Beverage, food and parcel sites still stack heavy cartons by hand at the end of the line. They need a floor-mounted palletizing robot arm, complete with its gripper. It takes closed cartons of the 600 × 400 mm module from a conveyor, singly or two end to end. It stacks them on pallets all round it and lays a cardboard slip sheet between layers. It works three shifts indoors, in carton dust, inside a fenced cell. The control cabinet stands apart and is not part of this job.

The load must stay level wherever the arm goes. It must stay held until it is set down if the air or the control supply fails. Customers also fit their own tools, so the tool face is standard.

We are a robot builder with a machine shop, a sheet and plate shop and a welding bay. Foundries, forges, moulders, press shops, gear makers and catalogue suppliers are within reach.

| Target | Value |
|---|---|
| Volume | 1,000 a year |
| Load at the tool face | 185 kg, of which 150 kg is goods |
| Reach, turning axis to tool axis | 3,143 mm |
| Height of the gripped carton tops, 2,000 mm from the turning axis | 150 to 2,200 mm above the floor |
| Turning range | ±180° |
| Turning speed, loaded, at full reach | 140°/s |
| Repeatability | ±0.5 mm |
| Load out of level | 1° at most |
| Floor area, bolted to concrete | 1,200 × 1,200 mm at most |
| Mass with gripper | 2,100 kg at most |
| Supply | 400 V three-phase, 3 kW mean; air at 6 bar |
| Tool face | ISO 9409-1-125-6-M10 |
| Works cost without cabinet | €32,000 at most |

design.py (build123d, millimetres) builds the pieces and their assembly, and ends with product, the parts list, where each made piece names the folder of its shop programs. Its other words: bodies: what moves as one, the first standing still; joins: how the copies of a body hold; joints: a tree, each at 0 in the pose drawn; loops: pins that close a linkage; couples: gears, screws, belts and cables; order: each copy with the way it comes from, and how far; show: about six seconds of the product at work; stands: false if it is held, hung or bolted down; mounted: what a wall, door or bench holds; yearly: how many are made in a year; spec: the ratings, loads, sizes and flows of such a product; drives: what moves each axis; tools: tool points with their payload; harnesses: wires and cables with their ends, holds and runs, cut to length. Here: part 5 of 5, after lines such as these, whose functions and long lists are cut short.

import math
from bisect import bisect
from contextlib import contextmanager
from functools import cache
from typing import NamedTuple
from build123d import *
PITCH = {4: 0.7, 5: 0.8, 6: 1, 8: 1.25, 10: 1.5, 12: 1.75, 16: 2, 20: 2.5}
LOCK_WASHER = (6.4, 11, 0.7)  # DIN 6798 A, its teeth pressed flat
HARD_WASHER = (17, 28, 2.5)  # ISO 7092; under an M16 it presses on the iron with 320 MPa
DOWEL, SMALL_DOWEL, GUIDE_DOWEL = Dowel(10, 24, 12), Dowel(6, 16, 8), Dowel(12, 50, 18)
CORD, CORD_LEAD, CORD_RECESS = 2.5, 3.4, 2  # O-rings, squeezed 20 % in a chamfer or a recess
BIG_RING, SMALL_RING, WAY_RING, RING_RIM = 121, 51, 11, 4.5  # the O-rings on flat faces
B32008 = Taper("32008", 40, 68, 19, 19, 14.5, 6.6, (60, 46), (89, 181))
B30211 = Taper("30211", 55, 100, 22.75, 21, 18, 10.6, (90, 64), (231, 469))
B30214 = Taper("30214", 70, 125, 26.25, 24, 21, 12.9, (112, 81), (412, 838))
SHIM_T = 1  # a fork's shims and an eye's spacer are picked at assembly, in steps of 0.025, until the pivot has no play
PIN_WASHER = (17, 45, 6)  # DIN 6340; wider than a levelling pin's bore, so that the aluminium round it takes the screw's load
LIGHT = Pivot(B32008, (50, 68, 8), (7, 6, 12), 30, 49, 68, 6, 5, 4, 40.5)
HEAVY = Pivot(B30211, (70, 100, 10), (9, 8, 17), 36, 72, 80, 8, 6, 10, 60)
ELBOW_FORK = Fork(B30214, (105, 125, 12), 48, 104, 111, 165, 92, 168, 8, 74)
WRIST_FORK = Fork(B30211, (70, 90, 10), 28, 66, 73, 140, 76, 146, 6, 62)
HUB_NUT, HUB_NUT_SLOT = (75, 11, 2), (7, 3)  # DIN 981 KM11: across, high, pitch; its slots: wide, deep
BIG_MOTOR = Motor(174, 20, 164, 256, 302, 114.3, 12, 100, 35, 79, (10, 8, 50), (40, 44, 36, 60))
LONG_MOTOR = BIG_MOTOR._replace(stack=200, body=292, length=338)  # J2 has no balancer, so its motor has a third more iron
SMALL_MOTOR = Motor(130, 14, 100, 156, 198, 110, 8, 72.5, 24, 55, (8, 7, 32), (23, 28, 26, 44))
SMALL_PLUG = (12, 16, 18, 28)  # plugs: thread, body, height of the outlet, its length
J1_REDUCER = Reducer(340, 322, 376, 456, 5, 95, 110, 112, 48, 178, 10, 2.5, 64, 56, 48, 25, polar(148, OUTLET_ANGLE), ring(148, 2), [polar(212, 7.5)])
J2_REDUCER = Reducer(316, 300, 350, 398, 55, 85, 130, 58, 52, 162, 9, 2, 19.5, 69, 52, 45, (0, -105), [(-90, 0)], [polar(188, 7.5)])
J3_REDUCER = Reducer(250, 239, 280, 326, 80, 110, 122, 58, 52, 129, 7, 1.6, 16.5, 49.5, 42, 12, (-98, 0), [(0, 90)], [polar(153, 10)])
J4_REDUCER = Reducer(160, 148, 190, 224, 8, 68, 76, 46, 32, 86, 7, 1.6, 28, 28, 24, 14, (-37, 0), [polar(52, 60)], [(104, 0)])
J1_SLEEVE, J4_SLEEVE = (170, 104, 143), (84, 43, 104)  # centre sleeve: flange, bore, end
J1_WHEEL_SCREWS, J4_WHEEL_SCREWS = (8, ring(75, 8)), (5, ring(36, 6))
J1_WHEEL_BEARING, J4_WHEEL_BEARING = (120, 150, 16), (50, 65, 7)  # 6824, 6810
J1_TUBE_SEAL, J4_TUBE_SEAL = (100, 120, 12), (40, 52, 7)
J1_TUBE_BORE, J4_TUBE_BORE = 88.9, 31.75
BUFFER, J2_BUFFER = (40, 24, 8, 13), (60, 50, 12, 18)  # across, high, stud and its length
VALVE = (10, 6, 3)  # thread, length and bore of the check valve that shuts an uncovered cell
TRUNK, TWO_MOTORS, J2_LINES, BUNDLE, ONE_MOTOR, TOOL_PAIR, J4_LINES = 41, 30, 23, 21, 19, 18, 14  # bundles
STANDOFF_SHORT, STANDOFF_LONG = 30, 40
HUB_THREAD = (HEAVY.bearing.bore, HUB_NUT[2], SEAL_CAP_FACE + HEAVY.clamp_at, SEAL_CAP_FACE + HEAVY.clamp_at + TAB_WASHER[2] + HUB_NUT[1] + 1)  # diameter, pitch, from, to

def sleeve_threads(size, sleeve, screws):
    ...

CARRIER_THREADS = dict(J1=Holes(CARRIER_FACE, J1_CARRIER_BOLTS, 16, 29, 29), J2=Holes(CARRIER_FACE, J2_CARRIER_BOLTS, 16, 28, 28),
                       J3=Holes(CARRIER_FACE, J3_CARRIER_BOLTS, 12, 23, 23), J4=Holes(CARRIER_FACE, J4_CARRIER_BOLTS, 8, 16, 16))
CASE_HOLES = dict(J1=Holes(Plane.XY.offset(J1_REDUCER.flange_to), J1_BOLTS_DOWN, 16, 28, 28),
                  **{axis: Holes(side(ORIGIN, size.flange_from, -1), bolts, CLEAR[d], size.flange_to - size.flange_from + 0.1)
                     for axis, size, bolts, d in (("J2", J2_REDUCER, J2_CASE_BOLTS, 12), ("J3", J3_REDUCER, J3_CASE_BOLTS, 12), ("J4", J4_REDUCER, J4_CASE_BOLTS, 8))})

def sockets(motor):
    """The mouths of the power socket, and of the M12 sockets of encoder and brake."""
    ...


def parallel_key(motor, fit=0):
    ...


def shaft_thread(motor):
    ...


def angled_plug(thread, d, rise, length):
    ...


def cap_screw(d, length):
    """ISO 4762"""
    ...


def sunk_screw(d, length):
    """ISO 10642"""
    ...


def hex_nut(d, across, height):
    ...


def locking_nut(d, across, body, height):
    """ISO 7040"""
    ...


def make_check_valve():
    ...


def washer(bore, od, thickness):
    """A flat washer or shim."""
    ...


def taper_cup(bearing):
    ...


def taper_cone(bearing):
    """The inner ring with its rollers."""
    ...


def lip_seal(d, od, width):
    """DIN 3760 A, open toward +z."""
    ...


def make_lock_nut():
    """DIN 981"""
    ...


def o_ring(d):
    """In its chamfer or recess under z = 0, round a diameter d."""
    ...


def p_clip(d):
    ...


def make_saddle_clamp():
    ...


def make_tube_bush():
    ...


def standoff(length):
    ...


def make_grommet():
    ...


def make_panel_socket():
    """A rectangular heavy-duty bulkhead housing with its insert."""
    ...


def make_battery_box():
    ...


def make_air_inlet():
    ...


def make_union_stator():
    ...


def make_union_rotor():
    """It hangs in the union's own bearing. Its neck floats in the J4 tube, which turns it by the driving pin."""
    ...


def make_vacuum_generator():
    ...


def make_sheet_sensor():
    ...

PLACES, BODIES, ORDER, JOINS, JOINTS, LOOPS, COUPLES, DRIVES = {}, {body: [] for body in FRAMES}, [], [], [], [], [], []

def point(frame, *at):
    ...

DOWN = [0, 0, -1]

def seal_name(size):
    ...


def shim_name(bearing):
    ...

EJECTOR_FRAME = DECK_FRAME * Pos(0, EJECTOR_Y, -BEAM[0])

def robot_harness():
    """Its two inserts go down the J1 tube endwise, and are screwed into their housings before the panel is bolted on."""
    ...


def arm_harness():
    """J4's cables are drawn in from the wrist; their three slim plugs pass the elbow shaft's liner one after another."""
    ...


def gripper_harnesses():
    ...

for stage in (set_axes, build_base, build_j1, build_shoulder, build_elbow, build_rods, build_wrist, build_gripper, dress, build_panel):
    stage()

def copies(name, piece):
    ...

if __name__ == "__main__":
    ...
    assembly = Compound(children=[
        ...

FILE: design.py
        *copies("Lock nut M55", make_lock_nut()),  # Lock nut M55
        *copies("Cone 32008", taper_cone(B32008)),  # Cone 32008
        *copies("Cup 32008", taper_cup(B32008)),  # Cup 32008
        *copies("Seal 50x68x8", lip_seal(*LIGHT.seal)),  # Seal 50x68x8
        *copies("Seal 40x52x7", lip_seal(*J4_TUBE_SEAL)),  # Seal 40x52x7
        *copies("O-ring 190", o_ring(J4_REDUCER.spigot)),  # O-ring 190
        *copies("O-ring 51", o_ring(SMALL_RING)),  # O-ring 51
        *copies("Rotary union", make_union_stator()),  # Rotary union
        *copies("Rotary union rotor", make_union_rotor()),  # Rotary union rotor
        *copies("Key 8x7x32", parallel_key(SMALL_MOTOR)),  # Key 8x7x32
        *copies("O-ring 110", o_ring(SMALL_MOTOR.pilot)),  # O-ring 110
        *copies("Vacuum generator", make_vacuum_generator()),  # Vacuum generator
        *copies("Nut M8", locking_nut(8, 13, 6.8, 9.2)),  # Nut M8
        *copies("Nut M6", locking_nut(6, 10, 5.2, 7)),  # Nut M6
        *copies("Check valve", make_check_valve()),  # Check valve
        *copies("Sheet sensor", make_sheet_sensor()),  # Sheet sensor
        *copies("Panel socket", make_panel_socket()),  # Panel socket
        *copies("Battery box", make_battery_box()),  # Battery box
        *copies("Air inlet", make_air_inlet()),  # Air inlet
        *copies("Air inlet nut", hex_nut(20, 24, 6)),  # Air inlet nut
        *copies("Tube bush", make_tube_bush()),  # Tube bush
        *copies("Saddle clamp", make_saddle_clamp()),  # Saddle clamp
        *copies("Cable clip 41", p_clip(TRUNK)),  # Cable clip 41
        *copies("Cable clip 23", p_clip(J2_LINES)),  # Cable clip 23
        *copies("Cable clip 21", p_clip(BUNDLE)),  # Cable clip 21
        *copies("Cable clip 14", p_clip(J4_LINES)),  # Cable clip 14
        *copies("Cable clip 30", p_clip(TWO_MOTORS)),  # Cable clip 30
        *copies("Standoff 40", standoff(40)),  # Standoff 40
        *copies("Cable clip 18", p_clip(TOOL_PAIR)),  # Cable clip 18
        *copies("Cable clip 19", p_clip(ONE_MOTOR)),  # Cable clip 19
        *copies("Standoff 30", standoff(30)),  # Standoff 30
        *copies("Lock washer M6", washer(*LOCK_WASHER)),  # Lock washer M6
        *copies("Power plug M40", angled_plug(*BIG_MOTOR.plug)),  # Power plug M40
        *copies("Encoder plug M12", angled_plug(*SMALL_PLUG)),  # Encoder plug M12
        *copies("Brake plug M12", angled_plug(*SMALL_PLUG)),  # Brake plug M12
        *copies("Power plug M23", angled_plug(*SMALL_MOTOR.plug)),  # Power plug M23
        *copies("Grommet", make_grommet()),  # Grommet
        *copies("Screw M4x8", cap_screw(4, 8)),  # Screw M4x8
        *copies("Screw M6x10", cap_screw(6, 10)),  # Screw M6x10
        *copies("Screw M6x12", cap_screw(6, 12)),  # Screw M6x12
        *copies("Screw M6x16", cap_screw(6, 16)),  # Screw M6x16
        *copies("Screw M6x20", cap_screw(6, 20)),  # Screw M6x20
        *copies("Screw M8x20", cap_screw(8, 20)),  # Screw M8x20
        *copies("Screw M8x25", cap_screw(8, 25)),  # Screw M8x25
        *copies("Screw M8x30", cap_screw(8, 30)),  # Screw M8x30
        *copies("Screw M8x40", cap_screw(8, 40)),  # Screw M8x40
        *copies("Screw M8x75", cap_screw(8, 75)),  # Screw M8x75
        *copies("Screw M8x110", cap_screw(8, 110)),  # Screw M8x110
        *copies("Screw M8x120", cap_screw(8, 120)),  # Screw M8x120
        *copies("Screw M10x35", cap_screw(10, 35)),  # Screw M10x35
        *copies("Screw M12x40", cap_screw(12, 40)),  # Screw M12x40
        *copies("Screw M12x50", cap_screw(12, 50)),  # Screw M12x50
        *copies("Screw M12x100", cap_screw(12, 100)),  # Screw M12x100
        *copies("Screw M16x35", cap_screw(16, 35)),  # Screw M16x35
        *copies("Screw M16x40", cap_screw(16, 40)),  # Screw M16x40
        *copies("Screw M16x60", cap_screw(16, 60)),  # Screw M16x60
        *copies("Screw M16x65", cap_screw(16, 65)),  # Screw M16x65
        *copies("Screw M16x80", cap_screw(16, 80)),  # Screw M16x80
        *copies("Screw M20x40", cap_screw(20, 40)),  # Screw M20x40
        *copies("Screw M20x65", cap_screw(20, 65)),  # Screw M20x65
        *copies("Sunk screw M5x16", sunk_screw(5, 16)),  # Sunk screw M5x16
        *copies("Sunk screw M5x25", sunk_screw(5, 25)),  # Sunk screw M5x25
        *copies("Sunk screw M6x20", sunk_screw(6, 20)),  # Sunk screw M6x20
        *copies("Sunk screw M6x25", sunk_screw(6, 25)),  # Sunk screw M6x25
        *copies("Sunk screw M6x30", sunk_screw(6, 30)),  # Sunk screw M6x30
        *copies("Sunk screw M6x35", sunk_screw(6, 35)),  # Sunk screw M6x35

        *copies("Sunk screw M8x25", sunk_screw(8, 25)),  # Sunk screw M8x25
        *copies("Sunk screw M8x40", sunk_screw(8, 40)),  # Sunk screw M8x40
    ])


def made(material, finish, *names):
    return {name: {"folder": name.lower().replace(" ", "_"), "material": material, "finish": finish} for name in names}


def bought(what, finish="steel", material="steel", grams=None, threads=None):
    return {key: value for key, value in dict(bought=what, finish=finish, material=material, grams=grams, threads=threads).items() if value}


def female(holes):
    return [{"male": False, "d": holes.d, "pitch": holes.pitch, "from": point(seat), "to": point(seat, 0, 0, -holes.thread)} for seat in holes.seats()]


def thread(d, pitch, start, end, male=True):
    return [{"male": male, "d": d, "pitch": pitch, "from": [0, 0, start], "to": [0, 0, end]}]


def reducer_parts(axis, what, grams):
    names = ("reducer case", "reducer carrier", "cycloid disc", "crankshaft", "main bearing", "input sleeve" if "hollow" in what else "input gear")
    threads = {"reducer case": axis == "J1" and female(CASE_HOLES[axis]), "reducer carrier": female(CARRIER_THREADS[axis]),
               "input sleeve": female(sleeve_threads(*((J1_REDUCER, J1_SLEEVE, J1_WHEEL_SCREWS) if axis == "J1" else (J4_REDUCER, J4_SLEEVE, J4_WHEEL_SCREWS))))}
    parts = {f"{axis} {name}": bought(what, BLACKENED if name == names[0] else "steel", "steel", mass, threads.get(name)) for name, mass in zip(names, grams)}
    return {**parts, f"{axis} main seal": bought(what, "black rubber", "rubber")}


def motor_parts(kind, motor, what, grams):
    parts = dict(housing=("black paint", "aluminium"), stator=("copper", "steel"), rotor=("steel", "steel"), brake=("steel", "steel"), bearing=("steel", "steel"),
                 encoder=("green plastic", "PBT-GF30"), cap=("#c8202a plastic", "PBT-GF30"))
    power, encoder, brake = ({"male": True, "d": plug[0], "pitch": 1, "from": point(socket.location), "to": point(socket.location, 0, 0, -10)}
                             for plug, socket in zip((motor.plug, SMALL_PLUG, SMALL_PLUG), sockets(motor)))
    threads = dict(housing=[power, brake], cap=[encoder], rotor=female(shaft_thread(motor)))
    return {f"{kind} {name}": bought(what, *look, mass, threads.get(name)) for (name, look), mass in zip(parts.items(), grams)}


YELLOW, GREY, DARK, BLACKENED = "#f5c80a paint", "#3c3f42 paint", "#26292b paint", "blackened steel"
SEALS = (LIGHT.seal, HEAVY.seal, ELBOW_FORK.seal, WRIST_FORK.seal, J1_TUBE_SEAL, J4_TUBE_SEAL)
O_RINGS = (BIG_RING, SMALL_RING, WAY_RING, BIG_MOTOR.pilot, SMALL_MOTOR.pilot, *(size.spigot for size in (J1_REDUCER, J2_REDUCER, J3_REDUCER, J4_REDUCER)))
PIECES = {
    **made("mild steel S235", DARK, "Riser foot", "Riser side", "Riser end", "Riser top", "Cable bar"),
    **made("ductile iron", GREY, "Base"),
    **made("ductile iron", YELLOW, "Turret", "J2 flange", "J3 flange", "Lower arm", "Crank", "Drive rod", "Forearm"),
    **made("aluminium A356", YELLOW, "Rear rod", "Front rod", "Elbow plate", "Elbow cover", "Wrist housing"),
    **made("alloy steel 42CrMo4", "steel", "Levelling pin", "Drive pin", "Levelling keeper", "Drive keeper", "Wrist stub", "Elbow stub", "Elbow shaft"),
    **made("mild steel S235", "steel", "Levelling spacer", "Drive spacer", "J1 cable tube", "J4 cable tube", "J1 pinion washer", "J4 pinion washer"),
    **made("mild steel S235", BLACKENED, "Levelling cap", "Drive cap", "Hub cap", "Wrist cap", "Elbow cap", "Elbow seal cap"),
    **made("alloy steel 42CrMo4", BLACKENED, "Tool flange"),
    **made("case-hardening steel 16MnCr5", "steel", "J1 centre gear", "J1 pinion", "J4 centre gear", "J4 pinion"),
    **made("steel DC01", GREY, "Connector panel"),
    **made("steel DC01", YELLOW, "Cable guard", "Rod cover", "Sleeve plate", "Hose stay"),
    **made("mild steel S235", YELLOW, "Cable bracket"),
    **made("aluminium 6061-T6", "black anodised aluminium", "Gripper spool", "Gripper deck", "Gripper beam", "Cross plate", "Plenum lid", "Plenum frame", "Sieve plate"),
    **made("foam", "black foam", "Foam pad"),
    **made("PA6", "black plastic", "Shaft liner"),
    **reducer_parts("J1", "hollow cycloidal reducer, RV-400C class, 43:1, 3900 N m", (46000, 38000, 11000, 1800, 2900, 2400)),
    **reducer_parts("J2", "cycloidal reducer, RV-700N class, 184:1, 7000 N m", (19000, 44000, 11000, 2400, 2200, 1200)),
    **reducer_parts("J3", "cycloidal reducer, RV-500N class, 156:1, 4900 N m", (13000, 25000, 6500, 1400, 1400, 1100)),
    **reducer_parts("J4", "hollow cycloidal reducer, RV-50C class, 33:1, 490 N m", (7800, 5700, 1800, 370, 690, 470)),
    **motor_parts("Large motor", BIG_MOTOR, "AC servomotor 400 V 5.5 kW, 40 N m at rest, up to 4000 rpm, with 90 V 55 N m brake, winding thermistor and safety-rated absolute encoder, flange 174", (5200, 11500, 8800, 4500, 250, 150, 450)),
    **motor_parts("Long motor", LONG_MOTOR, "AC servomotor 400 V 7.5 kW, 53 N m at rest, up to 4000 rpm, with 90 V 55 N m brake, winding thermistor and safety-rated absolute encoder, flange 174", (5700, 15000, 10900, 4500, 250, 150, 450)),
    **motor_parts("Wrist motor", SMALL_MOTOR, "AC servomotor 400 V 2.5 kW, 12 N m at rest, up to 4000 rpm, with 90 V 12 N m brake, winding thermistor and absolute encoder, flange 130", (2300, 4000, 2600, 1700, 150, 120, 250)),
    **{f"{part} {size.name}": bought(f"taper roller bearing {size.name}, {size.bore} x {size.od} x {size.width}", grams=mass)
       for size in (B32008, B30211, B30214) for part, mass in zip(("Cup", "Cone"), size.grams)},
    **{shim_name(size): bought(f"bearing shim {size.abut[0]} x {size.od} x {SHIM_T}, steel") for size in (B30211, B30214)},
    **{f"{axis} gear bearing {part}": bought("deep groove ball bearing {}, {} x {} x {}".format(name, *size))
       for axis, name, size in (("J1", 6824, J1_WHEEL_BEARING), ("J4", 6810, J4_WHEEL_BEARING)) for part in ("inner", "outer")},
    **{seal_name(size): bought("rotary shaft seal {} x {} x {}, type A, NBR".format(*size), "black rubber", "rubber") for size in SEALS},
    **{f"O-ring {d:.0f}": bought(f"O-ring {d - 1:.0f} x {CORD}, NBR", "black rubber", "rubber") for d in O_RINGS},
    "Tab washer": bought("tab washer DIN 5406 MB11"),
    "Lock nut M55": bought("slotted shaft nut DIN 981 KM11", threads=thread(*HUB_THREAD[:2], 0, HUB_NUT[1], False)),
    # Cap screws are class 12.9 and sunk screws 10.9; all but the earth screw go in with medium threadlocker
    **{name: {"bought": name.replace(kind, standard), "finish": BLACKENED} for name in PLACES
       for kind, standard in (("Screw", "ISO4762"), ("Sunk screw", "ISO10642"), ("Nut", "ISO7040"), ("Washer", "ISO7089")) if name.startswith(kind)},
    **{"Key {}x{}x{}".format(*motor.key): bought("parallel key DIN 6885 A, {} x {} x {}".format(*motor.key)) for motor in (BIG_MOTOR, SMALL_MOTOR)},
    "Lock washer M6": bought("serrated lock washer DIN 6798 A 6.4", "zinc steel"),
    "Pin washer": bought("hardened washer DIN 6340, {} x {} x {}".format(*PIN_WASHER), BLACKENED),
    **{f"Dowel {d}x{length}": bought(f"hardened dowel pin ISO 8734, {d} m6 x {length}") for d, length, _ in (DOWEL, GUIDE_DOWEL)},
    **{f"Diamond pin {d}x{length}": bought(f"hardened diamond locating pin {d} x {length}, shank m6, head e8") for d, length, _ in (SMALL_DOWEL, DOWEL, GUIDE_DOWEL)},
    "Hard washer M16": bought("hardened washer ISO 7092, {} x {} x {}".format(*HARD_WASHER), BLACKENED),
    "Grease nipple": bought("lubricating nipple H1, taper thread M10x1", "zinc steel", threads=thread(10, 1, 0, -5.5)),
    "Grease plug": bought("taper screw plug DIN906 M10x1", BLACKENED, threads=thread(10, 1, 0, -8)),
    **{name: bought("95 Shore A polyurethane buffer {} x {} with steel stud M{}".format(*size), "black rubber", "rubber", mass, thread(size[2], PITCH[size[2]], 0, -size[3]))
       for name, size, mass in (("Buffer", BUFFER, 55), ("J2 buffer", J2_BUFFER, 240))},
    "Panel socket": bought("heavy-duty bulkhead connector, size 16B, with four crimp modules in a frame with two earth terminals", "grey paint", "aluminium", 140),
    "Battery box": bought("battery box with four 1.5 V C cells, 6 V, and a 0.5 A fuse, for the encoders", "black plastic", "ABS", 380),
    "Air inlet": bought("push-in bulkhead union for 12 mm hose, M20x1.5", "nickel", "brass", 70, thread(20, 1.5, 0, -22)),
    "Air inlet nut": bought("thin nut M20x1.5", "nickel", "brass", threads=thread(20, 1.5, 0, 6, False)),
    **{name: bought("rotary union for 12 mm air hose with 4-way slip ring, 24 V 2 A", "black anodised aluminium", "aluminium", mass) for name, mass in (("Rotary union", 1100), ("Rotary union rotor", 500))},
    # Without 24 V the ejector goes on sucking. Without air its non-return valve shuts the pad, and its pressure switch has the robot set the load down.
    # Cartons leak, so a receiver, still to be sized and fitted, must keep the ejector running until then.
    "Vacuum generator": bought("multi-stage vacuum ejector, 360 l/min at -0.45 bar from 840 l/min of air, with normally open 24 V 4 W supply valve, blow-off valve, non-return valve, "
                               "suction filter, vacuum and pressure switches and silencer", "#c4c8cc paint", "aluminium", 4800),
    "Check valve": bought("screw-in vacuum check valve M10x1, ball type, closes when its cell is uncovered", "brass", "brass", 3, thread(VALVE[0], 1, 0, -VALVE[1])),
    "Tube bush": bought(f"insulating edge bush for a {J1_TUBE_BORE} mm bore, nylon", "black plastic", "PA6"),
    "Saddle clamp": bought(f"rubber-lined saddle clamp, {TRUNK} mm, for two M6", "zinc steel"),
    "Sheet sensor": bought("ultrasonic distance sensor M18x1, 24 V, M12 socket", "nickel", "brass", 70, thread(18, 1, 0, -55)),
    **{name: bought(f"rubber-lined P-clip DIN 3016, {name.split()[-1]} mm, for M6", "zinc steel") for name in PLACES if name.startswith("Cable clip")},
    **{f"Standoff {length}": bought(f"hexagon standoff M6 x {length}, male and female", "zinc steel", threads=thread(6, 1, 0, -10) + thread(6, 1, length, length - 13, False))
       for length in (STANDOFF_SHORT, STANDOFF_LONG)},
    "Grommet": bought(f"slit cable grommet, {J4_LINES + 1} mm bore, for a 22 mm hole, EPDM", "black rubber", "rubber"),
    "Power plug M40": bought("angled M40 power plug, 4 pins, 70 A 630 V, keyed, with screen gland", "black paint", "zinc", 420, thread(BIG_MOTOR.plug[0], 1, -9, 0, False)),
    "Power plug M23": bought("angled M23 power plug, 4 pins, 28 A 630 V, keyed, with screen gland", "black paint", "zinc", 140, thread(SMALL_MOTOR.plug[0], 1, -9, 0, False)),
    "Encoder plug M12": bought("angled M12 plug, 8 pins, screened, A-coded", "black plastic", "PA6-GF30", 30, thread(SMALL_PLUG[0], 1, -9, 0, False)),
    "Brake plug M12": bought("angled M12 plug, 4 pins, 4 A 250 V, screened, B-coded", "black plastic", "PA6-GF30", 30, thread(SMALL_PLUG[0], 1, -9, 0, False)),
}

product = {
    "name": "Four-axis palletizing robot",
    "yearly": 1000,
    "pieces": PIECES,
    "bodies": BODIES,
    "joins": JOINS,
    "joints": JOINTS,
    "loops": LOOPS,
    "couples": COUPLES,
    "drives": DRIVES,
    "tools": [{"on": "Foam pad-1", "at": point(PLACES["Foam pad"][0]), "payload_kg": 150}],  # 185 kg at the flange, less the gripper
    "order": ORDER,
    # The cabinet, which is left out, holds the main breaker, the fuses, the servo amplifier, the brake outputs and the two-channel stop circuit, which watches J1 to J3 by their safety-rated encoders and cuts the amplifier's contactors.
    # Power socket: four modules of 40 A 690 V contacts. J1 (1 to 4), J3 (9 to 12) and J4 (13 to 16) have four for 6 mm2 each, J2 (5 to 7) three for 10 mm2.
    # The frame's two 10 mm2 earth terminals take J2's earth core (8) and the base's earth wire (17).
    # Signal socket: four modules of twelve 10 A 250 V contacts, two for the encoders (1 to 24), one for the tool (25 to 28) and one for the brakes (37 to 44).
    # 400 V three-phase, amplifier outputs 1 to 3: motors J1 and J3, 21 A each (70 A for under a second) on 4 x 6 mm2, and J2, 28 A (90 A) on 4 x 10 mm2.
    # 400 V three-phase, amplifier output 4: motor J4, 8 A (25 A for under a second); 4 x 1.5 mm2 cable and a 630 V M17 plug pair.
    # 90 V, brake outputs 1 to 4: 0.5 A each, a cable to each motor's brake socket; the brakes close without it.
    # 5 V, amplifier's encoder inputs: 0.3 A each, with a serial pair that also reports the winding's thermistor. 6 V, battery box: 1 mA to each encoder.
    # 24 V, cabinet's I/O supply: 0.5 A for the ejector's valves and the sheet sensor, both read over IO-Link; tool cable, slip ring.
    # Earth: a core to each motor's plug, the screens on the plugs' shells and the sockets' frames, and a wire from the power socket to a screw on a bare spot in the base.
    # Air, 6 bar: inlet on the panel, 12 mm hose, rotary union, ejector.
    "harnesses": [robot_harness(), arm_harness(), *gripper_harnesses()],
    "show": [{"move": {"J2": -30, "J3": -28}, "seconds": 0.8},
             {"move": {"J1": 110, "J4": 90}, "seconds": 1.2},
             {"move": {"J2": -8, "J3": 14}, "seconds": 0.8},
             {"move": {"J2": -34, "J3": -24}, "seconds": 0.8},
             {"move": {"J1": -70, "J4": -90}, "seconds": 1.7},
             {"move": {"J2": 12, "J3": 6}, "seconds": 0.8},
             {"move": {"J2": -20, "J3": -20}, "seconds": 0.7},
             {"move": {"J1": 0, "J2": 0, "J3": 0, "J4": 0}, "seconds": 1}],
    "spec": {"grams": 1730000,
             "volts": 400, "watts": 3000,  # estimated mean power of a palletizing cycle
             "flows": [{"of": "air", "bar": -0.45, "in": point(PLACES["Foam pad"][0], 0, 0, 5), "out": point(EJECTOR_FRAME, 0, 0, 10), "bore": VALVE[2]}],
             "loads": [{"on": "Sieve plate-1", "newtons": 2940, "way": DOWN},  # 150 kg, lifted at 1 g
                       {"on": "Sieve plate-1", "newtons": 2810, "way": [1, 0, 0]}],  # and swung at full speed and reach
             "mates": [["Tool flange-1", "PCD 125"]]},
    "stands": False,
    "mounted": ["Riser foot-1"],
}
